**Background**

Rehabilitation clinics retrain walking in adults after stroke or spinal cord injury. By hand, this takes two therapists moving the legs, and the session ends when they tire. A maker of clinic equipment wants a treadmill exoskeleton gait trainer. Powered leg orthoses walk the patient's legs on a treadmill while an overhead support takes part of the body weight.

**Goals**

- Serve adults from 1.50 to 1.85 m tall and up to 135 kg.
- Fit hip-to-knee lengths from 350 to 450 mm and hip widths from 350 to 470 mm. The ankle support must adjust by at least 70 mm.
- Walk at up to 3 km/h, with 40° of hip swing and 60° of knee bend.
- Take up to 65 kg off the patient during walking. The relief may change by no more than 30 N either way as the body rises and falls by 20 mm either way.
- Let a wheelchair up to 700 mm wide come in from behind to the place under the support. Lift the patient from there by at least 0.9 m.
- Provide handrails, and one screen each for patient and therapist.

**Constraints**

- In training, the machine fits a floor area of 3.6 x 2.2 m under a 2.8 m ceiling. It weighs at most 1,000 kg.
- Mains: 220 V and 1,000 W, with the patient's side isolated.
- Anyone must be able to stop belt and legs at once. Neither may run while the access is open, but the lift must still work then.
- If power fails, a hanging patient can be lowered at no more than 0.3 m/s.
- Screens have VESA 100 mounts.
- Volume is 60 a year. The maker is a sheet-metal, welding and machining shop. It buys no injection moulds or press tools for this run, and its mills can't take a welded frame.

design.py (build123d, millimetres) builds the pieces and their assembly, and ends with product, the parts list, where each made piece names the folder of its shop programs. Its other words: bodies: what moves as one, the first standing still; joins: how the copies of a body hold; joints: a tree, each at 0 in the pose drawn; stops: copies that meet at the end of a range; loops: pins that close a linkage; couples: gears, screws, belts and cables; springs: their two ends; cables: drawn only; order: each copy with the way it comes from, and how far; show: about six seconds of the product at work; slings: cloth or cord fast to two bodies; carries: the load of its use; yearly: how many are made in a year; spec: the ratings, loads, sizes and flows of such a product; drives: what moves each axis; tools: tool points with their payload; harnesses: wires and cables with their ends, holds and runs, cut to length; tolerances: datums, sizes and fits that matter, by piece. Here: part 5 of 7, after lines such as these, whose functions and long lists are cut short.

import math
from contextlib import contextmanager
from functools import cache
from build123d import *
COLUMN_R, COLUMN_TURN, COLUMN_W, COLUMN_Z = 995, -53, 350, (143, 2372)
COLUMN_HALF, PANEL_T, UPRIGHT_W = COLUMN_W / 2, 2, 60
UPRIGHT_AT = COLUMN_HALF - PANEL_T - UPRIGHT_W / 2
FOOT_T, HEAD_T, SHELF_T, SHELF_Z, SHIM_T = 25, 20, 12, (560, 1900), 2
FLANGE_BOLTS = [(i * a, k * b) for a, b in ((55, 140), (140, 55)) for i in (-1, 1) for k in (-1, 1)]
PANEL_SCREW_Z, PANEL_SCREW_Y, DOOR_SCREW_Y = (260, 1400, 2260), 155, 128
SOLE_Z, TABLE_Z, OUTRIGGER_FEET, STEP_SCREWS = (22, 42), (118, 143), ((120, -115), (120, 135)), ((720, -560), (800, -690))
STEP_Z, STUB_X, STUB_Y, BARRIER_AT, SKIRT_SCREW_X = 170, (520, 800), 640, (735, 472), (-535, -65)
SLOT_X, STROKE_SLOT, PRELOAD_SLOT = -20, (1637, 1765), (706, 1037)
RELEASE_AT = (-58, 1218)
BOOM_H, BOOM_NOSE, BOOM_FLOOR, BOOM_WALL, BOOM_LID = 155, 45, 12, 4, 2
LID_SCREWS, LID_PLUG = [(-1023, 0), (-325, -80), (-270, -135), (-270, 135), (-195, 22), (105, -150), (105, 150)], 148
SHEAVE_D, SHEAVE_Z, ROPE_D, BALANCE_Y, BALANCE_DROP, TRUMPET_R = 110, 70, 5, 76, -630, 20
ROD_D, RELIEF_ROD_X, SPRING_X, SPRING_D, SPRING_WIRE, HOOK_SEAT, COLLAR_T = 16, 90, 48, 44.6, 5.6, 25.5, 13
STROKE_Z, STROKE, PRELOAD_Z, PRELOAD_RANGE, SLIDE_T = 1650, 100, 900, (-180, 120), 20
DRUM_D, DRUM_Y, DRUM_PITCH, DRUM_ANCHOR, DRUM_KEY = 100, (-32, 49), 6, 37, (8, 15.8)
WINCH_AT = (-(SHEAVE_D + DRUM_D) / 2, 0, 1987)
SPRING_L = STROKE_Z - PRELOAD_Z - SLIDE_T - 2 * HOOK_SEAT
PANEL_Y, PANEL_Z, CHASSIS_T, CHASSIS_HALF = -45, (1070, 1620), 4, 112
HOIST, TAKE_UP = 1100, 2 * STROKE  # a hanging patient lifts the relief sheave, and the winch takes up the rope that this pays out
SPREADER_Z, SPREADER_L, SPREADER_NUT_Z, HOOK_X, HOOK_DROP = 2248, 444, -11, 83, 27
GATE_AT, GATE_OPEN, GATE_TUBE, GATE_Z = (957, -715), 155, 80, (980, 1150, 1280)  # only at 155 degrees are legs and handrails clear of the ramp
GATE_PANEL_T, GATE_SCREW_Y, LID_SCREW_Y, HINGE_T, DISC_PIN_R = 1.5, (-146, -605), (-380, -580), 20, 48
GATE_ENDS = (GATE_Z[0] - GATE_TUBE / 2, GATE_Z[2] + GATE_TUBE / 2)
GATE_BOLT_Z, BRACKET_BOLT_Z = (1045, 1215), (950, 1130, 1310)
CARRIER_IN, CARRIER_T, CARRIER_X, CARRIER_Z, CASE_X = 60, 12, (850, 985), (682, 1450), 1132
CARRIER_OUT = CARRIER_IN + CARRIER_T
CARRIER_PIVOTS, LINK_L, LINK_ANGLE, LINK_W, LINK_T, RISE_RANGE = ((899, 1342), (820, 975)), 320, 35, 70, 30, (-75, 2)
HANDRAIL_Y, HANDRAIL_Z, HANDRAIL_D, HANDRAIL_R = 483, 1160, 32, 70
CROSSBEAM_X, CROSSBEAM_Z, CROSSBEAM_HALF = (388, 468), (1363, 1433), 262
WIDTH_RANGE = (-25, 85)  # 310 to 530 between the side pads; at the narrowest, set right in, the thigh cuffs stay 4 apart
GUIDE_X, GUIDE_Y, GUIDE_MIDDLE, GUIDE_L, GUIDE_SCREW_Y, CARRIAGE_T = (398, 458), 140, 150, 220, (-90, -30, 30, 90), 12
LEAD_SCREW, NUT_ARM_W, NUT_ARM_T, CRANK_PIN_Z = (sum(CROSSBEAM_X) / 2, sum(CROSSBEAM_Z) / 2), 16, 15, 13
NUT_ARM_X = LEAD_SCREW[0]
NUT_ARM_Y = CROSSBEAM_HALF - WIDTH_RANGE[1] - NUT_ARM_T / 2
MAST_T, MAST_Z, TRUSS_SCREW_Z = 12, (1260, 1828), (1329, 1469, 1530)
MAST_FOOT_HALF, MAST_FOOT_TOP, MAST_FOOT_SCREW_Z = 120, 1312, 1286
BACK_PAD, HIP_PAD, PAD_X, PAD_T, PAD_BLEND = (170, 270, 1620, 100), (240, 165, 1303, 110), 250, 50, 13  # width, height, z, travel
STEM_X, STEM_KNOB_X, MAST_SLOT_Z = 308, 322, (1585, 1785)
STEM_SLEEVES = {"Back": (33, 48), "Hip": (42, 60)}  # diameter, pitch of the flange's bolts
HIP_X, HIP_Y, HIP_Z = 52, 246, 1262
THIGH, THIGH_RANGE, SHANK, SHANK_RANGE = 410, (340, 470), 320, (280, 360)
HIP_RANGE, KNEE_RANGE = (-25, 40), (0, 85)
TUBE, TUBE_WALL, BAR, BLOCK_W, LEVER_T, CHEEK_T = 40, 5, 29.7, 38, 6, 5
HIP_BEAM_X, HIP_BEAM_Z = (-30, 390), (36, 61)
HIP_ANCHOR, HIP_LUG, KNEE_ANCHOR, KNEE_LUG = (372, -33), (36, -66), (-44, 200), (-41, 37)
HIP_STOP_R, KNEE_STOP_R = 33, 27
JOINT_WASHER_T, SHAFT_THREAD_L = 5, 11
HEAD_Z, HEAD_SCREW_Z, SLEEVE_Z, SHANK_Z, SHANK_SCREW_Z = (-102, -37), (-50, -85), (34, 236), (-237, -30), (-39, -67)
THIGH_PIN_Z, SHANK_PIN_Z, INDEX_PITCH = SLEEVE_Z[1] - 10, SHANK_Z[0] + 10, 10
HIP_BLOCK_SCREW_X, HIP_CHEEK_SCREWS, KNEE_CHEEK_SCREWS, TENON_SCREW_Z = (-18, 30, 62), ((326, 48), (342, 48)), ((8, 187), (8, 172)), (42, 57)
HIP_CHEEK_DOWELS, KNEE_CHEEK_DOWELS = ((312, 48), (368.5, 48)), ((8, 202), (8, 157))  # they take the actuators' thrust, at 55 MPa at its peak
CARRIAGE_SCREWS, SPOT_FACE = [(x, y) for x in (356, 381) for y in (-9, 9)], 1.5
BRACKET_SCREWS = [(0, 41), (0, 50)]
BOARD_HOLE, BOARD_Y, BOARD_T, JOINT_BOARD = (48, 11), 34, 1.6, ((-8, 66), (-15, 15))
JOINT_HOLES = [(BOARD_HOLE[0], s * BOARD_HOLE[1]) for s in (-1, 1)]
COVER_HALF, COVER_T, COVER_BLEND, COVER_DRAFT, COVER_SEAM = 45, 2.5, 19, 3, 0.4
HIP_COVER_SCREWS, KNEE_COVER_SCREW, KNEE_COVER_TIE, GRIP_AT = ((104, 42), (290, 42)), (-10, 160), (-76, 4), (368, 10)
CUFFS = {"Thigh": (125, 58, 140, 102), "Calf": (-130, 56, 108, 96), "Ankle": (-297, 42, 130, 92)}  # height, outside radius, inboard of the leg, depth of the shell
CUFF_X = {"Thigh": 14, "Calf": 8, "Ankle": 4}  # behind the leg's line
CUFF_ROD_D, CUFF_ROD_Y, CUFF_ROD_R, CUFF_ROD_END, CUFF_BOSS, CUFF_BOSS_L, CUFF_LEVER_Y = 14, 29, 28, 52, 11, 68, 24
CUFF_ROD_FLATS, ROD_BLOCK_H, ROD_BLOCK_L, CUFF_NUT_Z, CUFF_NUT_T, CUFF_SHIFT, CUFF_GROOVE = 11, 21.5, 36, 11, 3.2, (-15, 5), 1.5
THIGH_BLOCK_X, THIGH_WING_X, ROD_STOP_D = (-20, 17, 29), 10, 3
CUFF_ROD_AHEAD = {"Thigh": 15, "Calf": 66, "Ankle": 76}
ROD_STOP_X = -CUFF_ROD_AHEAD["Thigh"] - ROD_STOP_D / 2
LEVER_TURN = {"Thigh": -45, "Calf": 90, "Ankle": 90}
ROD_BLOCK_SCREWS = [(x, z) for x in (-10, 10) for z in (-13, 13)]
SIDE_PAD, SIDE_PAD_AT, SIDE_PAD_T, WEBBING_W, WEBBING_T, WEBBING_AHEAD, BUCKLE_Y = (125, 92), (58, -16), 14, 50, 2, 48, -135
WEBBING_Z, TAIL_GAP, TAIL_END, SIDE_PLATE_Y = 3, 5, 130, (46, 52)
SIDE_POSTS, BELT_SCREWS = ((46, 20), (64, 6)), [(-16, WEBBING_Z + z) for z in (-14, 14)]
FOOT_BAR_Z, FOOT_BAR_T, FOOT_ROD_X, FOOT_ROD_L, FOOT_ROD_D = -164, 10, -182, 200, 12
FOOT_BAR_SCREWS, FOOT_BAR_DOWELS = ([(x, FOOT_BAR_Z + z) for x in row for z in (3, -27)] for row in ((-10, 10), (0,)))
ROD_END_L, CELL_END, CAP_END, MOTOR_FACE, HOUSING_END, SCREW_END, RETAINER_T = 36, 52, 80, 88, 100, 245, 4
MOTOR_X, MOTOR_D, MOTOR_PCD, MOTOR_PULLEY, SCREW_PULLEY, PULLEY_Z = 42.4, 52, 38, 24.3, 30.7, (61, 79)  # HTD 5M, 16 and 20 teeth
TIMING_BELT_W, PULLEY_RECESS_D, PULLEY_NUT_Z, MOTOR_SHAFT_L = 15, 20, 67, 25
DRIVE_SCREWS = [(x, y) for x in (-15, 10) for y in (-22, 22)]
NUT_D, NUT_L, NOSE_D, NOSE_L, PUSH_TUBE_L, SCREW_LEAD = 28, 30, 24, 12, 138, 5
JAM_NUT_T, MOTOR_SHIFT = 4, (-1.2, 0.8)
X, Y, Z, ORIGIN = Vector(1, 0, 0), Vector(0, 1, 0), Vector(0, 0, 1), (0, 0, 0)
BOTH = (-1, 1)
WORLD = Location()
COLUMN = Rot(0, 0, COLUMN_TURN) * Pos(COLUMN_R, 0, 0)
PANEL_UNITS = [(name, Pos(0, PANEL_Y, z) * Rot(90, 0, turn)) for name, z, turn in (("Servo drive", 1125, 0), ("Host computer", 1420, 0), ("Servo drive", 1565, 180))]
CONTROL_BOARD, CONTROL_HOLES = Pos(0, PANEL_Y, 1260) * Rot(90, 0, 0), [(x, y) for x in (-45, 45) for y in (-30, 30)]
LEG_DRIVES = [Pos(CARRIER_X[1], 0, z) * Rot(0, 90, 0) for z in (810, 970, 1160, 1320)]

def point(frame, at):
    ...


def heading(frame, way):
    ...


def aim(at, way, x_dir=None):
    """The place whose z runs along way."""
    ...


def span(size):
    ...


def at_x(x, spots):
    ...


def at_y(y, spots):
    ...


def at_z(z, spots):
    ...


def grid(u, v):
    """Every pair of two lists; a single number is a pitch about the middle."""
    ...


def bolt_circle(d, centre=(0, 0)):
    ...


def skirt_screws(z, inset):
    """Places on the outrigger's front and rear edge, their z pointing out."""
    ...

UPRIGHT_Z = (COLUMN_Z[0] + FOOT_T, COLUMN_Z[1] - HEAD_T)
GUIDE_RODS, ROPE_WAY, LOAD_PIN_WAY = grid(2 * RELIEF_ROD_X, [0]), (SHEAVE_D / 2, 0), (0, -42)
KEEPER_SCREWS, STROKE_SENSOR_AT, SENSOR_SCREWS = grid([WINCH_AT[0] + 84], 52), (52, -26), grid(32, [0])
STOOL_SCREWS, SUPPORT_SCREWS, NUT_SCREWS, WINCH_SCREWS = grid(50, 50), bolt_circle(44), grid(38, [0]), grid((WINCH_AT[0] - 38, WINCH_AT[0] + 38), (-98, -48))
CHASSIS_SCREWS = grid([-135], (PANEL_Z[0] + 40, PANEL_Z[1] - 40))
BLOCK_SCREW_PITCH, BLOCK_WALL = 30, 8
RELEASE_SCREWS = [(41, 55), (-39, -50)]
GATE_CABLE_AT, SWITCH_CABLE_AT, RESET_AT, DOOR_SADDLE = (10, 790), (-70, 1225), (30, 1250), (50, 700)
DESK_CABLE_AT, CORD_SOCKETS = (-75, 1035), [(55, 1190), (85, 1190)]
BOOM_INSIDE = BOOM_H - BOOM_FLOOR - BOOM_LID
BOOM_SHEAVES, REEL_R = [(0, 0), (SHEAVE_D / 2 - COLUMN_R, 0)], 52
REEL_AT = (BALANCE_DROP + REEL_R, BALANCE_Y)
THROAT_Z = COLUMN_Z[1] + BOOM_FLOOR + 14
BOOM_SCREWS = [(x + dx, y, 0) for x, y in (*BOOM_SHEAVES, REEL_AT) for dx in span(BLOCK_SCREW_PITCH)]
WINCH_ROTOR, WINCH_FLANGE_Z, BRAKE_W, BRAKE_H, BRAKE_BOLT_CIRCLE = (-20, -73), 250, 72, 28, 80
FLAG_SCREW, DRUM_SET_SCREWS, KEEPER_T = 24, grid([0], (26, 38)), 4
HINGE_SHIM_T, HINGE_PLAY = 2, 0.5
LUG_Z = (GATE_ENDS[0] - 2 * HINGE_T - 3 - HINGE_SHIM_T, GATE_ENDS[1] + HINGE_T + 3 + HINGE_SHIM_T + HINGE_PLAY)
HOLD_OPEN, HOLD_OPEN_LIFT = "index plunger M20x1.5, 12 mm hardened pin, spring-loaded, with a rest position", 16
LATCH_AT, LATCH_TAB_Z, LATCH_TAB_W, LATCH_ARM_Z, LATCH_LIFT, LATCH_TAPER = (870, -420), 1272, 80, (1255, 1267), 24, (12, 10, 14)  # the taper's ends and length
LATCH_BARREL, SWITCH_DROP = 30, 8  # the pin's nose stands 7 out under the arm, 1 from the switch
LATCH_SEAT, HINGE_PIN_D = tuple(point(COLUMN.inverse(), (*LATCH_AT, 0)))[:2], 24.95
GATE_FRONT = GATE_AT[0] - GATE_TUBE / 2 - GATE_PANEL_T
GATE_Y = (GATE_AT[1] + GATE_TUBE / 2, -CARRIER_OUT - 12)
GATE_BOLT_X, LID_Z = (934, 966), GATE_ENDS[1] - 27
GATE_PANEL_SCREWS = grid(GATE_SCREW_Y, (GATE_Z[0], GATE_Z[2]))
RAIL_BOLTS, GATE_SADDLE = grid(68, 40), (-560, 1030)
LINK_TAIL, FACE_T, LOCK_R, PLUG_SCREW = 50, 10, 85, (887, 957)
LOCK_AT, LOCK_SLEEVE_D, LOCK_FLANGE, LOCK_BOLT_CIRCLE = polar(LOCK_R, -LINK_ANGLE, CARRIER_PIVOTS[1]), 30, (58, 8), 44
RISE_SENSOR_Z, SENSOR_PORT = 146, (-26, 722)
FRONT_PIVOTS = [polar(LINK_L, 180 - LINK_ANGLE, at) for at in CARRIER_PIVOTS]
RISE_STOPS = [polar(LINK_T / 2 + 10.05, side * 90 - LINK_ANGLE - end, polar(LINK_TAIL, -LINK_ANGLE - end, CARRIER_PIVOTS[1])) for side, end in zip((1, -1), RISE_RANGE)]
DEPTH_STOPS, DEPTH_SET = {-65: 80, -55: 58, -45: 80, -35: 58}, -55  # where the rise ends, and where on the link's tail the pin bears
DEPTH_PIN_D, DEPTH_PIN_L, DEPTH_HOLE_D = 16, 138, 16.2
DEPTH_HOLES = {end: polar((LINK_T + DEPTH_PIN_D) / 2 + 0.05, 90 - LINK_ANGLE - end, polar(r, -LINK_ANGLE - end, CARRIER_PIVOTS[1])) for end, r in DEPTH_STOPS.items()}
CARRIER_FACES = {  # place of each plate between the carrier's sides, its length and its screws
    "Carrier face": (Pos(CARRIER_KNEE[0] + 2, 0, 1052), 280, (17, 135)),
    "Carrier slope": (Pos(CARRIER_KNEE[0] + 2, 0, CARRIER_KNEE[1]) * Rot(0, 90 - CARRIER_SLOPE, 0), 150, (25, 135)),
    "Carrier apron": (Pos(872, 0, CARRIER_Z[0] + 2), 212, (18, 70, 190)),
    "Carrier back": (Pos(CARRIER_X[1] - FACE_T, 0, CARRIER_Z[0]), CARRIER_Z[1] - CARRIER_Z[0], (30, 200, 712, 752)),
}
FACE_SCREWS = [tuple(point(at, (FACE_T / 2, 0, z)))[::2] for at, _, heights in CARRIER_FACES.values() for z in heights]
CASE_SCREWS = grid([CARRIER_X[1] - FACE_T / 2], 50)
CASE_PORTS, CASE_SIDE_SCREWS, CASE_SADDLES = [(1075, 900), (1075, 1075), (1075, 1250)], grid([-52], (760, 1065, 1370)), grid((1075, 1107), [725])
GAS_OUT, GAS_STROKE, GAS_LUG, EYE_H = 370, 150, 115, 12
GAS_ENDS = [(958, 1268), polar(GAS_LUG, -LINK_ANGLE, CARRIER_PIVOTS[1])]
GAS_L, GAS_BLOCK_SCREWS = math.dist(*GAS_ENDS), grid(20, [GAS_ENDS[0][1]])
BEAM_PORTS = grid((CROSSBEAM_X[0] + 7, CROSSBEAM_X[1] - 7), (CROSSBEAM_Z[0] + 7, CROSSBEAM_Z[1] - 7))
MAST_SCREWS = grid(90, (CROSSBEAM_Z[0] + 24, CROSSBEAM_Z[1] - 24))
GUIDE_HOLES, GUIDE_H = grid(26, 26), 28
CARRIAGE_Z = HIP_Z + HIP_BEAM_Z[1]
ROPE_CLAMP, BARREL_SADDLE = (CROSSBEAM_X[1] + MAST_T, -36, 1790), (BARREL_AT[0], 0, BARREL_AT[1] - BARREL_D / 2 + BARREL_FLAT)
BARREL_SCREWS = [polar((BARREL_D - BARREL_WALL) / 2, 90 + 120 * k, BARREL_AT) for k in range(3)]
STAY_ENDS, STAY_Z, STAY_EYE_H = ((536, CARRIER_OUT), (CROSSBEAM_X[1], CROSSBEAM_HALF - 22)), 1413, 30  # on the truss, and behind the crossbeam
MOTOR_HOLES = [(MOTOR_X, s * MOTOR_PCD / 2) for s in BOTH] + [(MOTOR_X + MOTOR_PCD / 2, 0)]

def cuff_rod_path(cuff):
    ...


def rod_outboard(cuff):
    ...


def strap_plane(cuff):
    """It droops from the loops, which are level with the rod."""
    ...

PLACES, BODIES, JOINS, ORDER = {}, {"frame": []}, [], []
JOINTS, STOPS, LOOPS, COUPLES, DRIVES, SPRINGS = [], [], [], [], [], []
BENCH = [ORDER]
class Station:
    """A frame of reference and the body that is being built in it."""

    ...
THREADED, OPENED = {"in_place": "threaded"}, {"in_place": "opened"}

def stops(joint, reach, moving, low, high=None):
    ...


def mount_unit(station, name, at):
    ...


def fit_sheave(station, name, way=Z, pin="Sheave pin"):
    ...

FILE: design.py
def fit_column():
    column = Station(COLUMN)
    with column.aside("column"):
        foot = column.put("Column foot")
        posts = [copy for name in ("Front inner", "Front outer", "Rear inner", "Rear outer") for copy in column.put(f"{name} upright", weld=foot)]
        column.put("Lower shelf", way=X, travel=COLUMN_W, weld=posts)
        column.put("Upper shelf", way=X, travel=COLUMN_W, weld=posts)
        column.put("Column head", weld=posts)
        for x, post in zip(span(2 * UPRIGHT_AT), posts[2:]):
            column.put("Thread boss", [aim((x, COLUMN_HALF - PANEL_T, z), Y) for z in BRACKET_BOLT_Z], Y, weld=[post])
    for bolts, way in ((FLANGE_BOLTS[:4], -Y), (FLANGE_BOLTS[4:], X)):
        column.within(way * COLUMN_W).screws("Cap", 16, 50, at_z(UPRIGHT_Z[0], bolts), Z)

    preload, stroke, floor = column.at(Pos(0, 0, PRELOAD_Z), "preload plate"), column.at(Pos(0, 0, STROKE_Z), "stroke plate"), SHELF_Z[0] + SHELF_T
    with column.aside("relief unit", -Y):
        rods = column.put("Guide rod", at_z(0, GUIDE_RODS))
        for s, slide, name, z, reach in ((-1, preload, "preload", PRELOAD_Z, PRELOAD_RANGE), (1, stroke, "stroke", STROKE_Z, (0, STROKE))):
            seats = [at_z(z + dz, GUIDE_RODS) for dz in (reach[0] - SLIDE_T / 2 - COLLAR_T, reach[1] + SLIDE_T / 2 + 12)][::s]
            first = [column.put("Stop collar", seat, Z * s, 520, clamp=[rod])[0] for seat, rod in zip(seats[0], rods)]
            with slide.aside(f"{name} plate", Z * s, 400):
                plate = slide.put(f"{name.capitalize()} plate")
                bushes = slide.put("Slide bush", at_z(SLIDE_T / 2, GUIDE_RODS), press=plate)
                slide.put("Spring eye", [aim((x, 0, -s * SLIDE_T / 2), -Z * s) for x in span(2 * SPRING_X)], -Z * s, 20)
                slide.put("Pointer", (SLOT_X, 0, 0), -Y, glue=plate)
            second = [column.put("Stop collar", seat, Z * s, 200, clamp=[rod])[0] for seat, rod in zip(seats[1], rods)]
            low, high = [first, second][::s]
            column.joint(name, "slide", slide.body, (0, 0, z), Z, reach)
            STOPS.extend([{"joint": name, "at": reach[0], "between": plate + low[:1]}, {"joint": name, "at": reach[1], "between": bushes[:1] + high[:1]}])
    inside = column.within(-Y * COLUMN_W)
    inside.screws("Cap", 8, 25, at_z(SHELF_Z[0], GUIDE_RODS), -Z)
    column.put("Rod shim", at_z(SHELF_Z[1], GUIDE_RODS), -Y, COLUMN_W)
    inside.screws("Cap", 8, 25, at_z(SHELF_Z[1] + SHELF_T, GUIDE_RODS), Z)
    support = inside.unit("Screw support", "Screw support ring", "relief screw", (0, 0, floor), Z, 40)
    inside.screws("Cap", 4, 25, at_z(floor + 15, SUPPORT_SCREWS), Z)
    spindle = inside.at(body="relief screw")
    pair = preload.lay("Relief nut", (0, 0, SLIDE_T / 2)) + spindle.lay("Relief screw")
    inside.step(pair, Z, 420)
    spindle.put("Screw locknut", aim(Z * SHELF_Z[0], -Z), -Z, 60)
    preload.within(-Y * COLUMN_W).screws("Cap", 5, 25, at_z(SLIDE_T / 2 + 10, NUT_SCREWS), Z)
    inside.put("Motor stool", (0, 0, SHELF_Z[0]), -Z, 60)
    inside.screws("Cap", 6, 16, at_z(SHELF_Z[0] - 6, STOOL_SCREWS), -Z)
    spindle.put("Coupling", (0, 0, SHELF_Z[0] - 47), -Z, 80)
    motor = inside.unit("Relief motor", "Relief rotor", "relief screw", (0, 0, SHELF_Z[0] - 80), -Z, 50)
    inside.screws("Cap", 5, 16, at_z(SHELF_Z[0] - 74, bolt_circle(70)), Z)
    spindle.screws("Set", 6, 6, [(0, -6 - d / 2, SHELF_Z[0] - 47 + dz) for d, dz in ((14, -12), (12, 12))], -Y)
    column.joint("relief screw", "hinge", "relief screw", (0, 0, floor), Z)
    COUPLES.append({"follows": "relief screw", "drive": "preload", "ratio": -360 / 4, "between": pair[::-1], "unit": True})
    DRIVES.append({"joint": "preload", "by": motor, "rated": 1790, "peak": 3500, "speed": 200, "brake": True})
    for x in span(2 * SPRING_X):
        low = Vector(x, 0, PRELOAD_Z + SLIDE_T / 2 + HOOK_SEAT)
        spring = column.put("Relief spring", low, -Y, 200)
        SPRINGS.append({"copy": spring[0], "from": [preload.body, list(point(COLUMN, low))], "to": [stroke.body, list(point(COLUMN, low + Z * SPRING_L))]})
    fit_sheave(stroke.at(Pos(0, 0, SLIDE_T / 2)), "relief sheave", -Y)
    stroke.within(Y * COLUMN_W).screws("Cap", 8, 30, at_z(-SLIDE_T / 2, grid(BLOCK_SCREW_PITCH, [0])), -Z)

    winch, drum = column.at(Pos(*WINCH_AT)), column.at(Pos(*WINCH_AT), "drum")
    with winch.aside("winch", -X):
        motor = winch.lay("Winch motor") + drum.lay("Winch shaft")
        rotor = winch.at(body="winch rotor").lay("Winch rotor", (*WINCH_ROTOR, 0))
        winch.step(motor + rotor)
        tail = winch.at(Pos(*WINCH_ROTOR, WINCH_FLANGE_Z))
        tail.unit("Descent brake drum", "Descent brake hub", "winch rotor")
        tail.screws("Cap", 4, 35, at_z(BRAKE_H, bolt_circle(BRAKE_BOLT_CIRCLE)), Z)
        drum.put("Winch drum", aim(ORIGIN, Y, X), Y)
        drum.at(aim(ORIGIN, Y, X)).screws("Set", 6, 10, at_z(DRUM_Y[1], DRUM_SET_SCREWS), Z)
        drum.put("End washer", aim(Y * DRUM_Y[1], Y), Y)
        drum.screws("Cap", 8, 20, [Y * (DRUM_Y[1] + 3)], Y)
    column.screws("Cap", 8, 25, at_z(SHELF_Z[1], WINCH_SCREWS), -Z)
    column.within(-X * COLUMN_W).put("Rope keeper", travel=140)
    column.within(-X * COLUMN_W).screws("Cap", 5, 16, at_z(SHELF_Z[1], KEEPER_SCREWS), -Z)
    sensor = inside.at(aim((*STROKE_SENSOR_AT, SHELF_Z[1]), -Z, X))
    sensor.put("Stroke sensor", travel=10)
    sensor.screws("Cap", 4, 25, at_z(16, SENSOR_SCREWS), Z)
    # The geared limit switch is set to the ends of this range. Within it the controller ends the lift where the spreader is right up, by the winch's encoder and the stroke sensor.
    winch.joint("winch", "hinge", "drum", ORIGIN, Y, [int(math.degrees(2 * rope / DRUM_D)) for rope in (-TAKE_UP, HOIST)], after={"stroke": STROKE})
    DRIVES.append({"joint": "winch", "by": motor, "rated": 89, "peak": 176, "speed": 225, "brake": True})  # the gears run backwards, so the release handle lets the patient down against the centrifugal brake; this drive's short-circuit braking is switched off
    tail.joint("winch rotor", "hinge", "winch rotor", ORIGIN, Z)
    COUPLES.append({"follows": "winch rotor", "drive": "winch", "ratio": 80, "between": rotor + motor[1:], "unit": True})

    with column.aside("electrical panel", -Y):
        column.put("Electrical panel")
        for name, at in PANEL_UNITS:
            mount_unit(column, name, at)
        board = column.at(CONTROL_BOARD)
        board.put("Knee board spacer", at_z(0, CONTROL_HOLES))
        board.put("Control board", (0, 0, 14))
        board.screws("Button", 3, 20, at_z(14 + BOARD_T, CONTROL_HOLES), Z)
    for s in BOTH:
        column.put("Washer M5", [aim(at, X * s) for at in at_x(s * CHASSIS_HALF, CHASSIS_SCREWS)], -Y)  # packing, as the weldment needs it
        column.screws("Button", 5, 12, at_x(s * (CHASSIS_HALF - CHASSIS_T), CHASSIS_SCREWS), -X * s)


def fit_boom():
    boom, middle = Station(COLUMN * Pos(0, 0, COLUMN_Z[1])), BOOM_FLOOR + BOOM_INSIDE / 2
    with boom.aside("boom"):
        floor = boom.put("Boom floor")
        boom.put("Lid pillar", at_z(BOOM_FLOOR, LID_SCREWS), weld=floor)
        sides = [boom.put("Boom side", Pos(0, 0, middle) * Rot(turn, 0, 0), travel=160, weld=floor)[0] for turn in (0, 180)]
        boom.put("Boom nose", (-COLUMN_R, 0, middle), -X, weld=floor + sides)
        boom.put("Rope guide", (-COLUMN_R, 0, BOOM_FLOOR), travel=160, press=floor)
        boom.put("Rope trumpet", (BALANCE_DROP, BALANCE_Y, 0), -Z, press=floor)
        head, tip = (boom.at(Pos(*at, BOOM_FLOOR)) for at in BOOM_SHEAVES)
        fit_sheave(head.at(Rot(0, 0, 180)), "head sheave", pin="Load pin")
        fit_sheave(tip, "tip sheave")
        boom.put("Trim reel", (*REEL_AT, BOOM_FLOOR), travel=160)
        boom.screws("Countersunk", 8, 20, BOOM_SCREWS, -Z)
    boom.screws("Cap", 16, 30, at_z(BOOM_FLOOR, FLANGE_BOLTS), Z)


def close_boom():
    boom = Station(COLUMN * Pos(0, 0, COLUMN_Z[1]))
    lid = boom.put("Boom lid")
    boom.screws("Button", 5, 10, at_z(BOOM_H, LID_SCREWS), Z)
    boom.put("Lid plug", at_z(BOOM_H, grid(2 * LID_PLUG, 2 * LID_PLUG)), snap=lid)

    spreader = Station(Pos(0, 0, SPREADER_Z), "spreader")
    with spreader.aside("spreader", -X):
        spreader.put("Spreader bar")
        eye = spreader.put("Spreader eye", Pos(0, 0, 25) * Rot(0, 0, 90))
        spreader.nuts("Locknut", 10, [Z * SPREADER_NUT_Z], -Z)
        spreader.put("Rope link", Pos(0, 0, 56.4) * Rot(180, 0, 0), OPENED, linked=eye)
        hooks = []
        for s in BOTH:
            y = s * (SPREADER_L / 2 + 3)
            yoke = spreader.put("Spreader yoke", (0, y, 0), Y * s)
            spreader.screws("Button", 8, 25, at_y(y + 3 * s, grid([0], 26)), Y * s)
            hooks += spreader.lay("Snap hook", [Pos(x, y, -HOOK_DROP - 2.95) * Rot(0, 0, 90 + 90 * s) for x in span(2 * HOOK_X)])
            JOINS.extend([hook, *yoke, "linked"] for hook in hooks[-2:])
        spreader.step(hooks, OPENED)  # hooks and link open by their gates, and swing in their eyes
    Station(WORLD).joint("hoist", "cord", "spreader", (0, 0, THROAT_Z), -Z, (0, HOIST))
    COUPLES.append({"follows": "hoist", "drive": "winch", "ratio": math.radians(DRUM_D / 2), "drum": "Winch drum-1"})  # the rope also turns the sheaves, and pays out twice the relief sheave's stroke


def clad_column():
    """Gives the ties inside the rear panel and the outer door."""
    column, inside = Station(COLUMN), COLUMN_HALF - PANEL_T
    with column.aside("rear panel", Y, 120):
        rear = column.put("Rear panel")
        column.put("Grommet", aim(at_y(COLUMN_HALF - 1, [SWITCH_CABLE_AT])[0], Y), Y, snap=rear)
        ties = [mount(column, *rear, (40, inside, SWITCH_CABLE_AT[1]), -Y, X, 5)]
    column.put("Inner door", (PANEL_T / 2 - COLUMN_HALF, 0, 0), -X)
    with column.aside("outer door", X):
        door = column.put("Outer door", (COLUMN_HALF - PANEL_T / 2, 0, 0))
        column.put("Grommet", [aim(at, X) for at in at_x(COLUMN_HALF - 1, [DESK_CABLE_AT, GATE_CABLE_AT])], X, snap=door)
        column.put("Reset button", aim((COLUMN_HALF, *RESET_AT), X), X)
        column.put("Socket nut", aim((inside, *RESET_AT), -X), -X, 20)
        ties += [mount(column, *door, (inside, 75, z), -X, Z, 8) for z in (900, 1150)]
    for s in BOTH:
        column.screws("Button", 5, 10, at_x(s * COLUMN_HALF, grid((PANEL_SCREW_Y, *span(2 * DOOR_SCREW_Y)), PANEL_SCREW_Z)), X * s)
    return ties


def close_column():
    column, base = Station(COLUMN), Station(WORLD)
    release = column.at(Pos(RELEASE_AT[0], -COLUMN_HALF, RELEASE_AT[1]))
    with column.aside("front panel", -Y):
        column.put("Front panel")
        handle = release.unit("Release bezel", "Release lever", "release lever", way=-Y)
        release.screws("Cap", 4, 8, at_y(PANEL_T, RELEASE_SCREWS), Y)
        column.put("Cord socket", [aim(at, -Y) for at in at_y(-COLUMN_HALF, CORD_SOCKETS)], -Y)
        column.put("Socket nut", [aim(at, Y) for at in at_y(PANEL_T - COLUMN_HALF, CORD_SOCKETS)], Y)
    release.joint("release", "hinge", "release lever", (-10, 8, 0), -Z, (0, 40), holds_by=handle)
    for s in BOTH:
        column.screws("Button", 5, 10, at_x(s * COLUMN_HALF, grid([-PANEL_SCREW_Y], PANEL_SCREW_Z)), X * s)
    base.put("Outrigger skirt", way=heading(COLUMN, X))
    for at in skirt_screws(sum(SOLE_Z) / 2, 0) + skirt_screws(sum(TABLE_Z) / 2, 0):
        base.at(at).screws("Button", 6, 12, [ORIGIN], Z)
    base.put("Step spacer", at_z(TABLE_Z[1], STEP_SCREWS))
    base.put("Outrigger cover", travel=70)
    base.screws("Button", 6, 40, at_z(STEP_Z, STEP_SCREWS), Z)
    for s, name in zip(BOTH, ("Light barrier", "Barrier reflector")):
        barrier = base.at(Pos(BARRIER_AT[0], s * BARRIER_AT[1], STEP_Z) * Rot(0, 0, 90 + 90 * s))
        barrier.put(name)
        barrier.within(Z * 300).screws("Cap", 3, 30, at_z(27, grid(70, [0])), Z)


def build_gate(gate, swing):
    """Gives the hinge discs, the rise stops, the links and the tie of the rise sensor's lead."""
    x = GATE_AT[0]
    with gate.aside("gate arm", X):
        post = swing.put("Gate post")
        discs = [swing.put("Hinge disc", (0, 0, z), Z * s, weld=post) for s, z in zip(BOTH, (GATE_ENDS[0] - HINGE_T, GATE_ENDS[1]))]
        tubes = gate.put("Gate tube", [(x, 0, z) for z in GATE_Z[::2]], Y, weld=post) + gate.put("Gate middle tube", (x, 0, GATE_Z[1]), Y, weld=post)
        gate.put("Gate flange", (0, GATE_Y[1] + 6, 0), Y, weld=tubes)
        gate.put("Latch tab", way=-X, weld=tubes[1:2])
        gate.at(Pos(x, -HANDRAIL_Y, GATE_Z[1])).put("Rail boss", at_x(0, RAIL_BOLTS), -X, weld=tubes[2:])
        for s, z, disc in zip(BOTH, GATE_ENDS, discs):
            swing.put("Hinge bush", aim(Z * (z + s * HINGE_T), Z * s), Z * s, press=disc)
    with gate.aside("carrier", Y):
        gate.put("Carrier side", (0, -CARRIER_IN - CARRIER_T / 2, 0))
        bars = gate.put("Rise stop", at_y(0, RISE_STOPS), Y)
        links = fit_link("Link", "upper link", CARRIER_PIVOTS[0])
        with gate.aside("balance", Y):
            gate.at(CARRIER_FACES["Carrier back"][0]).put("Carrier back")
            gate.put("Gas spring block", way=-X)
            gate.screws("Countersunk", 8, 35, at_x(CARRIER_X[1], GAS_BLOCK_SCREWS), X)
            links += fit_link("Lower link", "lower link", CARRIER_PIVOTS[1])
            for s, name in zip(BOTH, ("gas spring", "second gas spring")):
                fit_gas_spring(s, name)
        for name, way in (("Carrier face", Y), ("Carrier slope", -X)):
            gate.at(CARRIER_FACES[name][0]).put(name, way=way, travel=150)
        apron = gate.at(CARRIER_FACES["Carrier apron"][0])
        with apron.aside("apron", Y, 150):
            apron.put("Carrier apron")
            sensor = apron.at(aim((FACE_T, 0, RISE_SENSOR_Z), X, Y))
            sensor.put("Rise sensor")
            sensor.screws("Cap", 4, 25, at_z(20, SENSOR_SCREWS), Z)
            tie = mount(apron, "Carrier apron-1", (FACE_T, 0, RISE_SENSOR_Z - 55), X, Z, 4)
        gate.put("Carrier lock side", (0, CARRIER_IN + CARRIER_T / 2, 0), Y)
        gate.screws("Button", 6, 12, at_y(-CARRIER_OUT, [PLUG_SCREW]), -Y)
        for s in BOTH:
            gate.screws("Cap", 5, 20, at_y(s * CARRIER_OUT, FACE_SCREWS), Y * s)
            gate.screws("Button", 8, 25, at_y(s * CARRIER_OUT, RISE_STOPS), Y * s)
        fit_link_pins(gate, CARRIER_PIVOTS)
    with gate.aside("far arm", Y):
        flange = gate.put("Far flange", (0, -GATE_Y[1] - 6, 0))
        tube = gate.put("Far tube", (x - GATE_PANEL_T, 0, GATE_Z[1]), Y, weld=flange)
        gate.at(Pos(x - GATE_PANEL_T, HANDRAIL_Y, GATE_Z[1])).put("Rail boss", at_x(0, RAIL_BOLTS), -X, weld=tube)
        gate.put("Far tube cap", (x - GATE_PANEL_T, HANDRAIL_Y + 50, GATE_Z[1]), Y, weld=tube)
    for s, name in zip(BOTH, ("Gate front", "Gate back")):
        gate.screws("Cap", 10, 25, at_y(-s * GATE_Y[1], grid(GATE_BOLT_X, GATE_BOLT_Z)), Y * s)
        gate.put(name, (x + s * (GATE_TUBE + GATE_PANEL_T) / 2, 0, 0), X * s, 40)
        gate.screws("Button", 5, 10, at_x(x + s * (x - GATE_FRONT), GATE_PANEL_SCREWS), X * s)
    return discs, bars, links, tie

def fit_gate():
    column, hinge, gate = Station(COLUMN), Station(Pos(*GATE_AT, 0)), Station(WORLD, "gate")
    swing, x = hinge.at(body="gate"), GATE_AT[0]
    with column.aside("hinge bracket", Y):
        bracket = column.put("Hinge bracket")
        lugs = [column.put(name, (0, 0, z), Y, weld=bracket) for name, z in zip(("Lower lug", "Upper lug"), LUG_Z)]
        arm = column.put("Latch arm", way=Y, weld=bracket)
        seat = column.put("Latch bush", (*LATCH_SEAT, LATCH_ARM_Z[1] + 3), press=arm)
        switch = column.at(aim((*LATCH_SEAT, LATCH_ARM_Z[0] - SWITCH_DROP), -Z, X))
        switch.put("Switch spacer", at_z(0, SENSOR_SCREWS))
        switch.put("Gate switch")
        switch.screws("Cap", 4, 35, at_z(16, SENSOR_SCREWS), Z)
    column.screws("Cap", 12, 30, at_y(COLUMN_HALF + 12, grid(2 * UPRIGHT_AT, BRACKET_BOLT_Z)), Y)
    with gate.aside("gate", X):
        discs, bars, links, tie = build_gate(gate, swing)
    hinge.put("Hinge shim", [Z * (LUG_Z[0] + HINGE_T), Z * (LUG_Z[1] - HINGE_PLAY - HINGE_SHIM_T)], X)
    hinge.put("Hinge pin", travel=500)
    for s, z in zip(BOTH, (LUG_Z[0], LUG_Z[1] + HINGE_T)):
        hinge.put("End washer", aim(Z * z, Z * s), Z * s)
        hinge.screws("Cap", 8, 20, [Z * (z + 3 * s)], Z * s)
    stop = hinge.put("Gate stop", (-DISC_PIN_R, 0, LUG_Z[0]), -Z, press=lugs[0])
    tab = gate.at(Pos(*LATCH_AT, LATCH_TAB_Z + HINGE_T))
    latch = tab.unit("Latch body", "Latch pin", "latch pin")
    stay = hinge.unit("Hold open body", "Hold open pin", "hold-open pin", (DISC_PIN_R, 0, LUG_Z[1] + HINGE_T))
    hinge.joint("gate", "hinge", "gate", Z * GATE_Z[1], -Z, (0, GATE_OPEN), after={"latch": LATCH_LIFT}, holds_by=[latch[1], *seat])
    tab.joint("latch", "slide", "latch pin", ORIGIN, Z, (0, LATCH_LIFT), holds_by=latch)
    hinge.joint("hold-open", "slide", "hold-open pin", (DISC_PIN_R, 0, LUG_Z[1]), -Z, (0, HOLD_OPEN_LIFT), after={"latch": LATCH_LIFT, "gate": GATE_OPEN}, holds_by=stay)
    stops("gate", (0, GATE_OPEN), *discs[0], *stop)
    gate.put("Gate lid", (x, 0, 0), travel=40)
    gate.screws("Button", 5, 10, at_z(GATE_ENDS[1] + GATE_PANEL_T, grid([x], LID_SCREW_Y)), Z)
    for at in LEG_DRIVES:
        mount_unit(gate, "Servo drive", at)
    side = gate.put("Case left side", way=X)
    gate.screws("Button", 5, 10, at_x(CARRIER_X[1] + 2, CASE_SIDE_SCREWS), X)
    for name, ports in (("Conduit gland", CASE_PORTS[::2]), ("Grommet", CASE_PORTS[1:2])):
        gate.put(name, [aim(at, Y) for at in at_y(1 - CARRIER_OUT, ports)], -Y, snap=side)

    upper, lower = at_y(0, CARRIER_PIVOTS)
    lock = gate.at(aim(at_y(CARRIER_OUT + LOCK_FLANGE[1], [LOCK_AT])[0], Y, X))
    lock.put("Lock sleeve", Z * -LOCK_FLANGE[1])
    lock.screws("Cap", 6, 16, at_z(0, bolt_circle(LOCK_BOLT_CIRCLE)), Z)
    plunger = lock.unit("Rise lock body", "Rise lock pin", "rise lock pin")
    lock.joint("rise lock", "slide", "rise lock pin", ORIGIN, Z, (0, 13), holds_by=plunger)
    # The lock keeps the legs up while the gate swings. In training it rests drawn out, and the legs float on the gas springs.
    # The depth pin keeps the shanks off the belt. It is set with the legs, by thigh and shank together: drawn in the hole for 705 to 755; the others serve
    # from 655, 755 and 810. Shorter legs need no pin: on the fixed stop the hips are 681 over the belt, 34 under the standing height of the shortest.
    seat = gate.at(aim(at_y(CARRIER_OUT, [DEPTH_HOLES[DEPTH_SET]])[0], Y))
    depth_pin = seat.at(body="depth pin").put("Depth pin", travel=150)
    seat.joint("depth pin", "slide", "depth pin", ORIGIN, Z, (0, DEPTH_PIN_L), comes_out=True)
    stops("depth pin", [0], *depth_pin, "Carrier lock side-1")
    reach = (DEPTH_SET, RISE_RANGE[1])
    gate.joint("rise", "hinge", "lower link", lower, Y, reach, after={"rise lock": 13}, holds_by=[plunger[1], links[1]])
    gate.joint("upper link", "hinge", "upper link", upper, Y)
    Station(WORLD, "lower link").joint("pelvis level", "hinge", "pelvis", at_y(0, FRONT_PIVOTS)[1], Y)
    LOOPS.append({"between": ["upper link", "pelvis"], "at": list(at_y(0, FRONT_PIVOTS)[0]), "axis": [0, 1, 0]})
    stops("rise", reach, links[1], *depth_pin, bars[1])
    return tie


def fit_link(name, body, pivot):
    link = Station(Pos(pivot[0], 0, pivot[1]) * Rot(0, LINK_ANGLE, 0), body)
    with link.aside(body, Y):
        bar = link.put(name)
        for s in BOTH:
            link.put("Link bush", [aim((u, s * LINK_W / 2, 0), Y * s) for u in (0, -LINK_L)], Y * s, press=bar)
    return bar


def fit_gas_spring(s, name):
    top, bottom = map(Vector, at_y(s * (LINK_W + EYE_H) / 2, GAS_ENDS))
    fixed = Station(aim(top, Y * s, bottom - top), "gate")
    tube = fixed.at(body=name)
    tube.unit("Gas spring tube", "Gas spring rod", f"{name} rod")
    for x, body in ((0, "gate"), (GAS_L, "lower link")):
        fixed.at(body=body).put("Shoulder screw", (x, 0, -EYE_H / 2), travel=40)
    fixed.joint(name, "hinge", name, ORIGIN, Z)
    tube.joint(f"{name} rod", "slide", f"{name} rod", X * GAS_L, X, (GAS_OUT - GAS_STROKE - round(GAS_L), GAS_OUT - round(GAS_L)))
    LOOPS.append({"between": [f"{name} rod", "lower link"], "at": list(bottom), "axis": [0, 1, 0]})


def fit_link_pins(station, pivots):
    station.put("Link pin", at_y(0, pivots), Y, 160)
    for s in BOTH:
        station.put("Pin washer", [aim(at, Y * s) for at in at_y(s * CARRIER_OUT, pivots)], Y * s, 20)
        station.screws("Button", 8, 16, at_y(s * (CARRIER_OUT + 2), pivots), Y * s)


def fit_pelvis():
    pelvis, back = Station(WORLD, "pelvis"), CROSSBEAM_X[1]
    with pelvis.aside("pelvis frame", -X):
        pelvis.put("Crossbeam")
        pelvis.put("Mast", way=X)
        pelvis.screws("Cap", 8, 25, at_x(back + MAST_T, MAST_SCREWS), X)
        pelvis.put("Rope clamp", ROPE_CLAMP, X)
        for s in BOTH:
            pelvis.put("Truss", (0, s * (CARRIER_IN + CARRIER_T / 2), 0), Y * s, 220)
            pelvis.screws("Button", 6, 25, at_y(s * CARRIER_OUT, grid([back + MAST_T / 2], TRUSS_SCREW_Z)), Y * s)
            pelvis.screws("Button", 6, 25, [(back, s * (CARRIER_IN + CARRIER_T / 2), MAST_FOOT_SCREW_Z)], -X)
            if s < 0:
                pelvis.put("Truss barrel", way=Y)
            pelvis.screws("Cap", 5, 20, at_y(s * CARRIER_OUT, BARREL_SCREWS), Y * s)
            stay = pelvis.at(Pos(0, 0, STAY_Z) * Rot(90 - 90 * s, 0, 0))
            stay.put("Beam stay", way=Y, travel=40)
            stay.screws("Button", 6, 40, [Vector(STAY_ENDS[1]) + X * STAY_EYE_H], X)
    fit_link_pins(pelvis, FRONT_PIVOTS)
    for s, side in zip(BOTH, ("left", "right")):
        fit_width(pelvis, s, side)
        fit_leg(s, side)


def fit_cushions():
    for name, (_, _, z, travel) in (("Back", BACK_PAD), ("Hip", HIP_PAD)):
        body, back = f"{name.lower()} cushion", CROSSBEAM_X[1]
        mount = Station(Pos(0, 0, z), "back sleeve" if name == "Back" else "pelvis")
        pad, pitch = mount.at(aim(X * PAD_X, -X, Y), body), STEM_SLEEVES[name][1]
        spots = grid([0], pitch) if name == "Back" else grid(pitch, [0])
        sleeve_copy = mount.put(f"{name} sleeve", aim(X * back, -X, Z), -X)
        bolts = mount.screws("Button", 8, 30, at_x(back - 6, spots), -X)
        mount.within(Z * 300 if name == "Hip" else X * 50).nuts("Locknut", 8, at_x(back + MAST_T, spots), X)
        if name == "Back":  # with its nuts slackened it slides in the mast's slot
            reach = [end - z - s * (pitch / 2 - 0.5) for s, end in zip(BOTH, MAST_SLOT_Z)]
            mount.at(body="pelvis").joint("back height", "slide", mount.body, X * back, Z, reach, holds_by=[*sleeve_copy, "Mast-1"])
            for at, bolt in zip(reach, bolts):
                stops("back height", [at], bolt, "Mast-1")
        with pad.aside(body, Z, 120):
            stem_copy = mount.at(body=body).put(f"{name} stem", (PAD_X, 0, 0))
            plate = pad.put(f"{name} plate")
            pad.screws("Countersunk", 8, 20, [Z * 8], Z)
            foam = pad.put(f"{name} foam", glue=plate)
            pad.put(f"{name} upholstery", glue=plate + foam)
        screw = mount.within(Z * 300 if name == "Back" else -Z * 300).put("Wing screw", aim((STEM_KNOB_X, 7, 0), Y, Z), Y, 20)
        mount.joint(body, "slide", body, X * STEM_KNOB_X, -X, span(travel), holds_by=screw + stem_copy)
        stops(body, span(travel), *stem_copy, *screw)
    belt = Station(Pos(HIP_X, 0, HIP_Z), "left hip beam")
    with belt.aside("pelvis belt", -X, 120):
        buckle = belt.put("Belt buckle", (-WEBBING_AHEAD, BUCKLE_Y, WEBBING_Z))
        for name in ("Buckle strap", "Pelvis belt"):
            belt.put(name, way=THREADED, clamp=buckle)
    for s, side in zip(BOTH, ("left", "right")):
        anchor, y = belt.at(body=f"{side} hip beam"), HIP_Y - SIDE_PLATE_Y[1] - WEBBING_T
        anchor.put("Belt clamp", Y * s * (y - 2), -Y * s, 20)
        anchor.screws("Button", 5, 12, at_y(s * (y - 4), BELT_SCREWS), -Y * s)


def fit_width(pelvis, s, side):
    carriage, crank, out = pelvis.at(body=f"{side} hip beam"), pelvis.at(body=f"{side} crank"), Y * s
    for x in GUIDE_X:
        guide = pelvis.lay("Width rail", (x, s * GUIDE_MIDDLE, CROSSBEAM_Z[0])) + carriage.lay("Width block", (x, s * GUIDE_Y, CROSSBEAM_Z[0]))
        pelvis.within(out * 250).step(guide, -Z, 2)
        for covered in (False, True):
            pelvis.within(-X * 250).screws("Cap", 4, 16, [(x, s * (GUIDE_MIDDLE + y), CROSSBEAM_Z[0] - 9.7) for y in GUIDE_SCREW_Y if (abs(GUIDE_MIDDLE + y - GUIDE_Y) < 35) == covered], -Z, 45)
        BENCH[-1][-1]["aside"] = {guide[1]: list(out * 45)}
    end = aim((LEAD_SCREW[0], s * CROSSBEAM_HALF, LEAD_SCREW[1]), out, Z)
    with carriage.aside(f"{side} lead screw", out, 150):
        arm = carriage.put("Nut arm", (0, s * NUT_ARM_Y, 0))
        pair = crank.lay("Width screw", end) + carriage.lay("Width nut", end * Pos(0, 0, NUT_ARM_Y - CROSSBEAM_HALF))
        carriage.step(pair, -out)
    plate = pelvis.put("Beam end", (0, s * (CROSSBEAM_HALF + 4), 0), out)
    pelvis.screws("Button", 5, 16, at_y(s * (CROSSBEAM_HALF + 8), BEAM_PORTS), out)
    hub = crank.at(end)
    handle = hub.put("Width crank")
    hub.put("Crank pin", aim(Z * CRANK_PIN_Z, Y), Y, 25, press=handle + pair[:1])
    pelvis.joint(f"{side} width", "slide", carriage.body, (GUIDE_X[0], s * GUIDE_Y, CROSSBEAM_Z[0]), out, WIDTH_RANGE, holds_by=pair)
    pelvis.joint(crank.body, "hinge", crank.body, end.position, out)
    COUPLES.append({"follows": crank.body, "drive": f"{side} width", "ratio": -360 / 2, "between": pair, "unit": True})
    stops(f"{side} width", WIDTH_RANGE, *arm, "Crossbeam-1", *plate)


def fit_clevis_pin(station, at, s):
    """A bolt clamps the rod end's ball between two spacers."""
    x, z = at
    half = TUBE / 2 + (LEVER_T if at == HIP_LUG else CHEEK_T)
    station.screws("Cap", 8, 60, [(x, s * half, z)], Y * s)
    for k, kind in enumerate(["Thin nut"] * 2 if at == HIP_LUG else ["Locknut"]):
        station.within(-X * 500).nuts(kind, 8, [(x, -s * (half + 4 * k), z)], -Y * s)


def fit_actuator(link, lever, name, s, anchor, lug):
    """link carries the actuator's anchor, lever the lug that it pushes."""
    kind, (a, b) = name.split()[1].capitalize(), map(Vector, at_y(0, [anchor, lug]))
    along, length = (b - a).normalized(), (b - a).length
    frame, seat = aim(a, along, Y.cross(along)), Pos(MOTOR_X, 0, 0) * Rot(0, 0, 90 - 90 * s)
    head, screw, nut, rotor = (link.at(frame, f"{name} {part}") for part in ("actuator", "screw", "nut", "rotor"))
    with head.aside(head.body, -X if kind == "Hip" else X, 150):
        housing = head.put("Drive housing")
        bearing = head.unit("Screw bearing outer", "Screw bearing inner", screw.body)
        motor = head.unit(f"{kind} motor", f"{kind} rotor", rotor.body, seat)
        head.put("Bearing retainer", travel=140)
        shoulder = length - ROD_END_L - PUSH_TUBE_L if kind == "Hip" else length - 10
        pair = screw.lay(f"{kind} screw") + nut.lay(f"{kind} nut", Z * shoulder)
        head.step(pair, Z, 160)
        pulleys = rotor.put("Motor pulley", seat, -Z, glue=motor[1:])  # the flats drive; retaining compound keeps the motor's pulley on
        belt = head.put("Timing belt", way=-Z)
        pulleys += screw.put("Screw pulley", way=-Z)
        screw.nuts("Thin nut", 8, [Z * PULLEY_NUT_Z], -Z)
        head.screws("Cap", 4, 10, at_z(CAP_END + 4.2, MOTOR_HOLES), -Z)
        head.put("Pulley cap", way=-Z)
        head.screws("Cap", 4, 35, at_z(HOUSING_END + RETAINER_T, DRIVE_SCREWS), Z)
        head.put("Load cell", way=-Z)
        head.nuts("Thin nut", 8, [Z * (ROD_END_L + JAM_NUT_T)], -Z, 20)  # locks the rod end once its eye is square to the housing
        head.unit("Rod end", "Rod end ball", link.body, way=-Z)
        if kind == "Hip":
            nut.put("Push tube", Z * shoulder, travel=140)
            nut.unit("Rod end", "Rod end ball", lever.body, Pos(0, 0, length) * Rot(0, 180, 0))
        else:
            nut.put("Trunnion block", Z * length)
        for station, at in [(link, a), (lever, b)][: 1 + (kind == "Hip")]:
            for k in BOTH:
                station.put("Pin spacer", aim(at + Y * 6 * k, Y * k), Y * k, 20)
    JOINS.extend([[bearing[0], *housing, "press"], [bearing[1], pair[0], "press"]])
    fit_clevis_pin(link, anchor, s)
    if kind == "Hip":
        fit_clevis_pin(lever, lug, s)
    else:
        for k in BOTH:
            nut.put("Trunnion screw", aim((0, k * (TUBE / 2 - 0.3), length), Y * k), Y * k, 20)
    link.joint(head.body, "hinge", head.body, a, Y)
    head.joint(nut.body, "slide", nut.body, Z * shoulder, Z, (-28, 52) if kind == "Hip" else (-1, 76))
    head.joint(screw.body, "hinge", screw.body, Z * HOUSING_END, Z)
    head.joint(rotor.body, "hinge", rotor.body, (MOTOR_X, 0, MOTOR_FACE), Z)
    LOOPS.append({"between": [nut.body, lever.body], "at": list(point(link.frame, b)), "axis": [0, 1, 0]})
    COUPLES.append({"follows": screw.body, "drive": nut.body, "ratio": -360 / SCREW_LEAD, "between": pair, "unit": True})
    COUPLES.append({"follows": rotor.body, "drive": screw.body, "between": pulleys, "belt": belt[0]})
    return motor


def fit_bearings(fixed, moving, kind, block_copy, stop_at):
    """Two ball bearings with a spacer between their inner rings, and the stop pin."""
    for k in BOTH:
        outer, _ = fixed.unit(f"{kind} bearing outer", f"{kind} bearing inner", moving.body, aim(Y * k * BLOCK_W / 2, -Y * k), Y * k, 30)
        JOINS.append([outer, *block_copy, "press"])
        if k < 0:
            moving.put(f"{kind} spacer", aim(ORIGIN, Y), Y, 50)
    for k in BOTH:
        moving.put(f"{kind} shim", aim(Y * k * BLOCK_W / 2, Y * k), Y * k, 20)
    fixed.put("Stop pin", aim((stop_at[0], -25, stop_at[1]), Y), Y, 60, press=block_copy)


def fit_shaft(fixed, moving, kind, s, screw_z, toward):
    """Levers, shaft and the sensor board, which points toward the fixed link."""
    out, grip = Y * s, TUBE / 2 + LEVER_T
    for k in BOTH:
        lever = moving.within(-X * 300).put(f"{kind} lever", Y * k * (grip - LEVER_T / 2), Y * k, 30)
        if kind == "Knee":
            moving.put("Trunnion bush", aim(at_y(k * (grip - LEVER_T / 2), [KNEE_LUG])[0], Y), Y * k, 20, press=lever)
        moving.screws("Button", 8, 25, at_y(k * grip, grid([0], screw_z)), Y * k)
    shaft = moving.put(f"{kind} shaft", aim(ORIGIN, out), out)
    moving.put("Joint washer", aim(-out * grip, -out), -out, 20)
    moving.nuts("Thin nut", 12, [-out * (grip + JOINT_WASHER_T)], -out)
    moving.put("Sensor magnet", aim(out * (grip + 2), out), out, glue=shaft)
    board = fixed.at(aim(out * BOARD_Y, -out, toward))
    board.put(f"{kind} board spacer", at_z(0, JOINT_HOLES), -Z)
    board.put("Joint board", Z * -BOARD_T, -Z)
    board.screws("Button", 3, 25 if kind == "Hip" else 20, at_z(-BOARD_T, JOINT_HOLES), -Z)


def fit_telescope(outer, name, bar, z, screw_way, out):
    """Stop screw and plunger in the collar at the mouth of a sleeve."""
    stop, seat = outer.screws("Button", 6, 16, [screw_way * 29 + Z * z], screw_way), out * 29 + Z * z
    plunger = outer.unit("Plunger body", "Plunger pin", f"{name} pin", aim(seat, out), out, 40)
    outer.joint(f"{name} pin", "slide", f"{name} pin", seat, out, (0, 7), holds_by=plunger)
    return stop, {"after": {f"{name} pin": 7}, "holds_by": [plunger[1], *bar]}


def fit_dowels(link, tube, spots, s):
    """They end flush with the inside of the tube's wall."""
    link.put("Dowel", [aim(at, Y * s) for at in at_y(s * (TUBE / 2 - TUBE_WALL), spots)], Y * s, 20, press=tube)


def fit_rod_block(link, cuff, s, half):
    holder = link.at(aim((0, s * half, CUFFS[cuff][0]), Y * s, X))
    if cuff == "Thigh":
        with holder.aside(f"{link.body} rod block", travel=30):
            guide = holder.put("Thigh rod block")
            holder.put("Rod stop", (ROD_STOP_X, 0, 0), travel=30, press=guide)
    else:
        holder.put("Rod block", travel=30)
    holder.screws("Cap", 5, 20 if half == TUBE / 2 else 25, at_z(15.5, ROD_BLOCK_SCREWS), Z)


def fit_cuff(link, cuff, s, side):
    """The rod is set fore and aft under its wing screw, and pulls right out for a cuff of another size. The shell is set sideways under its lever."""
    (z, r, inboard, _), y, out, name = CUFFS[cuff], s * rod_outboard(cuff), Y * s, f"{side} {cuff.lower()} cuff"
    arm, hoop = link.at(body=f"{name} rod"), link.at(Pos(CUFF_X[cuff], -s * inboard, z), name)
    clamp = hoop.at(Pos(r + CUFF_BOSS, -s * CUFF_LEVER_Y, 0))
    with link.aside(name, X, 110):
        shell = hoop.put(f"{cuff} cuff")
        hoop.put(f"{cuff} liner", way=-X, glue=shell)
        clamp.put("Cuff nut", Z * (CUFF_NUT_Z - CUFF_NUT_T), X, 30)
        rod = arm.put(f"{cuff} rod", Pos(0, y, z) * Rot(90 - 90 * s, 0, 0), out)
        lever = clamp.put("Cuff lever", Pos(0, 0, CUFF_ROD_FLATS / 2 - CUFF_GROOVE) * Rot(0, 0, -s * LEVER_TURN[cuff]), travel=60)
        hoop.put(f"{cuff} strap", strap_plane(cuff) * Rot(90 + 90 * s, 0, 0), THREADED, sew=shell)
    wing_x = THIGH_WING_X if cuff == "Thigh" else 0
    wing = link.put("Wing screw", aim((wing_x, y + s * CUFF_ROD_D / 2, z), out, X), out, 30)
    forward = 0 if cuff == "Thigh" else cuff_rod_path(cuff)[1][0] - CUFF_ROD_R - ROD_BLOCK_L / 2 + 2  # until its bend meets the block
    link.joint(arm.body, "slide", arm.body, (wing_x, y, z), X, (-forward, CUFF_ROD_AHEAD[cuff] + wing_x - 3), holds_by=wing + rod, comes_out=True)
    stops(arm.body, [-forward], *rod, next(copy for copy in BODIES[link.body] if copy.startswith(("Rod stop", "Rod block"))))
    arm.joint(name, "slide", name, (CUFF_X[cuff] + r + CUFF_BOSS, -s * inboard, z), -out, CUFF_SHIFT, holds_by=lever + rod)
    stops(name, CUFF_SHIFT, *lever, *rod)


def leg_stations(s, side):
    hip, knee = Pos(HIP_X, s * HIP_Y, HIP_Z), Pos(HIP_X, s * HIP_Y, HIP_Z - THIGH)
    return [Station(frame, f"{side} {name}") for frame, name in ((hip, "hip beam"), (hip, "upper thigh"), (knee, "lower thigh"), (knee, "upper shank"), (knee, "lower shank"))]


def fit_leg(s, side):
    beam, thigh, sleeve_, shank, ankle = leg_stations(s, side)
    carriage, flip = Station(WORLD, beam.body), Rot(90 - 90 * s, 0, 0)
    with beam.within(Y * s * 300).aside(beam.body, -Z, 8):
        beam_copy = beam.put("Hip beam")
        block_copy = beam.put("Hip block", way=-Z)
        beam.screws("Countersunk", 8, 35, at_z(HIP_BEAM_Z[1], grid(HIP_BLOCK_SCREW_X, [0])), Z)
        fit_bearings(beam, thigh, "Hip", block_copy, (HIP_STOP_R, 0))
        carriage.put("Carriage plate", Pos(0, 0, CARRIAGE_Z + CARRIAGE_T / 2) * flip)
        beam.screws("Cap", 8, 35, at_z(HIP_BEAM_Z[0] + SPOT_FACE, CARRIAGE_SCREWS), -Z)
    carriage.screws("Cap", 4, 16, [(rail + x, s * GUIDE_Y + y, CARRIAGE_Z) for rail in GUIDE_X for x, y in GUIDE_HOLES], -Z)
    carriage.screws("Button", 8, 25, [(NUT_ARM_X, s * NUT_ARM_Y, CARRIAGE_Z)], -Z)
    with thigh.aside(thigh.body, -Z):
        bar = thigh.put("Thigh bar")
        thigh.put("Thigh head")
    fit_shaft(beam, thigh, "Hip", s, HEAD_SCREW_Z, X)
    beam.put("Stop pin", [aim(at, Y) for at in at_y(-TUBE / 2 - CHEEK_T, HIP_CHEEK_DOWELS)], Y * s, 60, press=beam_copy)
    for k in BOTH:
        beam.within(-Z * 130).put("Hip cheek", Y * k * (TUBE + CHEEK_T) / 2, Y * k, 8)
        beam.screws("Button", 6, 16, at_y(k * (TUBE / 2 + CHEEK_T), HIP_CHEEK_SCREWS), Y * k)
    beam.put("Cheek spacer", aim(at_y(0, [GRIP_AT])[0], Y), X)
    beam.within(-Z * 300).screws("Button", 8, 16, at_y(-s * (TUBE / 2 + CHEEK_T), [GRIP_AT]), -Y * s)
    motor = fit_actuator(beam, thigh, f"{side} hip", s, HIP_ANCHOR, HIP_LUG)
    beam.put("Conduit bracket", way=X)
    beam.screws("Button", 4, 10, at_x(HIP_BEAM_X[1] + 2, BRACKET_SCREWS), X)
    beam.joint(f"{side} hip", "hinge", thigh.body, ORIGIN, Y, HIP_RANGE)
    DRIVES.append({"joint": f"{side} hip", "by": motor, "rated": 120, "peak": 160, "speed": 150})  # the lever gives 81 at full extension and up to 130 in flexion; the drive's current limit sets the peak, to spare the thigh cuff's rod

    with sleeve_.aside(sleeve_.body, -Z, 150):
        tube = sleeve_.put("Thigh sleeve")
        sleeve_.put("Plunger collar", Pos(0, 0, THIGH_PIN_Z) * Rot(0, 0, -90))
        block_copy = sleeve_.put("Knee block", way=-Z)
        sleeve_.screws("Button", 8, 30, at_x(TUBE / 2, grid([0], TENON_SCREW_Z)), X)
        fit_bearings(sleeve_, shank, "Knee", block_copy, (0, KNEE_STOP_R))
        for k in BOTH:
            fit_dowels(sleeve_, tube, KNEE_CHEEK_DOWELS, k)
            sleeve_.put("Knee cheek", Y * k * (TUBE + CHEEK_T) / 2, Y * k)
            sleeve_.locked_screws(10, at_y(k * (TUBE / 2 + CHEEK_T), KNEE_CHEEK_SCREWS), Y * k)
    stop, held = fit_telescope(sleeve_, f"{side} thigh", bar, THIGH_PIN_Z, -X, X)  # behind the thigh, the knob swings between the hip cover's walls
    sleeve_.put("Thrust screw", aim((0, -BAR / 2, THIGH_PIN_Z), -Y), -Y, 20)
    reach = [length - THIGH for length in THIGH_RANGE]
    thigh.joint(f"{side} thigh length", "slide", sleeve_.body, Z * (THIGH_PIN_Z - THIGH), -Z, reach, **held)
    stops(f"{side} thigh length", reach, *stop, *bar)

    with shank.aside(shank.body, -Z):
        tube = shank.put("Shank sleeve")
        shank.put("Shank plug")
        shank.put("Plunger collar", Pos(0, 0, SHANK_PIN_Z) * flip, -Z)
        fit_dowels(shank, tube, FOOT_BAR_DOWELS, s)
    fit_shaft(sleeve_, shank, "Knee", s, SHANK_SCREW_Z, Z)
    motor = fit_actuator(sleeve_, shank, f"{side} knee", s, KNEE_ANCHOR, KNEE_LUG)
    sleeve_.joint(f"{side} knee", "hinge", shank.body, ORIGIN, -Y, KNEE_RANGE)
    DRIVES.append({"joint": f"{side} knee", "by": motor, "rated": 36, "peak": 107, "speed": 400})  # with the knee straight, where the lever is shortest; at mid range it gives 49 and 146

    bar = ankle.put("Shank bar", way=-Z, travel=150)
    stop, held = fit_telescope(shank, f"{side} shank", bar, SHANK_PIN_Z, X, Y * s)
    reach = [length - SHANK for length in SHANK_RANGE]
    shank.joint(f"{side} shank length", "slide", ankle.body, Z * SHANK_PIN_Z, -Z, reach, **held)
    stops(f"{side} shank length", reach, *stop, *bar)
    for link, cuff, half in ((sleeve_, "Thigh", TUBE / 2), (shank, "Calf", TUBE / 2), (ankle, "Ankle", BAR / 2)):
        fit_rod_block(link, cuff, s, half)


def dress_leg(s, side):
    beam, _, sleeve_, shank, ankle = leg_stations(s, side)
    out, hand = Y * s, side.capitalize()
    with beam.aside(f"{side} hip cover", out):
        cover = beam.put(f"{hand} outer hip cover")
        beam.put("Cover boss", [aim(at, out) for at in at_y(s * TUBE / 2, HIP_COVER_SCREWS)], -out, glue=cover)
    beam.put("Cover spacer", [aim(at, -out) for at in at_y(-s * TUBE / 2, HIP_COVER_SCREWS)], -out, 30)
    beam.within(-X * 600).put(f"{hand} inner hip cover", way=-out, travel=110)
    beam.screws("Cap", 4, 80, at_y(-s * (COVER_HALF + 0.06), HIP_COVER_SCREWS), -out)
    beam.put("Hip grip", aim((GRIP_AT[0], s * (TUBE / 2 + CHEEK_T), GRIP_AT[1]), out), out)
    beam.put("Side post", [aim(at, -out) for at in at_y(0, SIDE_POSTS)], -out, 40)
    plate = beam.put("Side plate", -out * sum(SIDE_PLATE_Y) / 2, -out, 40)
    beam.screws("Button", 6, 45, at_y(-s * SIDE_PLATE_Y[1], SIDE_POSTS), -out)
    pad = beam.at(aim(at_y(-s * SIDE_PLATE_Y[1], [SIDE_PAD_AT])[0], -out, X))
    with pad.aside(f"{side} side pad", Z, 40):
        foam = pad.put("Side foam", glue=plate)
        pad.put("Side upholstery", glue=foam)

    inner_screws = [KNEE_COVER_SCREW, (0, CUFFS["Thigh"][0])]
    for way, spots, name in ((-out, inner_screws, "inner"), (out, inner_screws[:1], "outer")):
        sleeve_.put("Cover spacer", [aim(at, way) for at in at_y(way.Y * TUBE / 2, spots)], way, 30)
        sleeve_.put(f"{hand} {name} knee cover", way=way, travel=90)
        sleeve_.screws("Button", 4, 30, sleeve_.washers(4, at_y(way.Y * COVER_HALF, spots), way), way)
        if name == "inner":
            sleeve_.put("Cover tie", aim(at_y(0, [KNEE_COVER_TIE])[0], Y), out)
        sleeve_.screws("Button", 4, 10, at_y(way.Y * COVER_HALF, [KNEE_COVER_TIE]), way)

    for link, cuff in zip((sleeve_, shank, ankle), CUFFS):
        fit_cuff(link, cuff, s, side)

    shank.put("Foot bar", out * (TUBE + FOOT_BAR_T) / 2, out)
    shank.locked_screws(16, shank.washers(5, at_y(s * (TUBE / 2 + FOOT_BAR_T), FOOT_BAR_SCREWS), out), out)
    rod = shank.put("Foot rod", aim((FOOT_ROD_X, s * TUBE / 2, FOOT_BAR_Z), -out), -X)
    shank.screws("Button", 8, 25, [(FOOT_ROD_X, s * (TUBE / 2 + FOOT_BAR_T), FOOT_BAR_Z)], out)
    for y, travel in ((30, 175), (142, 65)):
        shank.put("Foot buckle", (FOOT_ROD_X, -s * y, FOOT_BAR_Z), -out, travel, clamp=rod)  # the buckle hangs from this clip on soft webbing


def close_case():
    gate = Station(WORLD, "gate")
    with gate.aside("drive case", X):
        wrap = gate.put("Case wrap")
        gate.put("Case right side", Y * (CARRIER_OUT - 1), Y, weld=wrap)
    for s, z in zip(BOTH, CARRIER_Z):
        gate.screws("Button", 5, 10, at_z(z + 1.5 * s, CASE_SCREWS), Z * s)
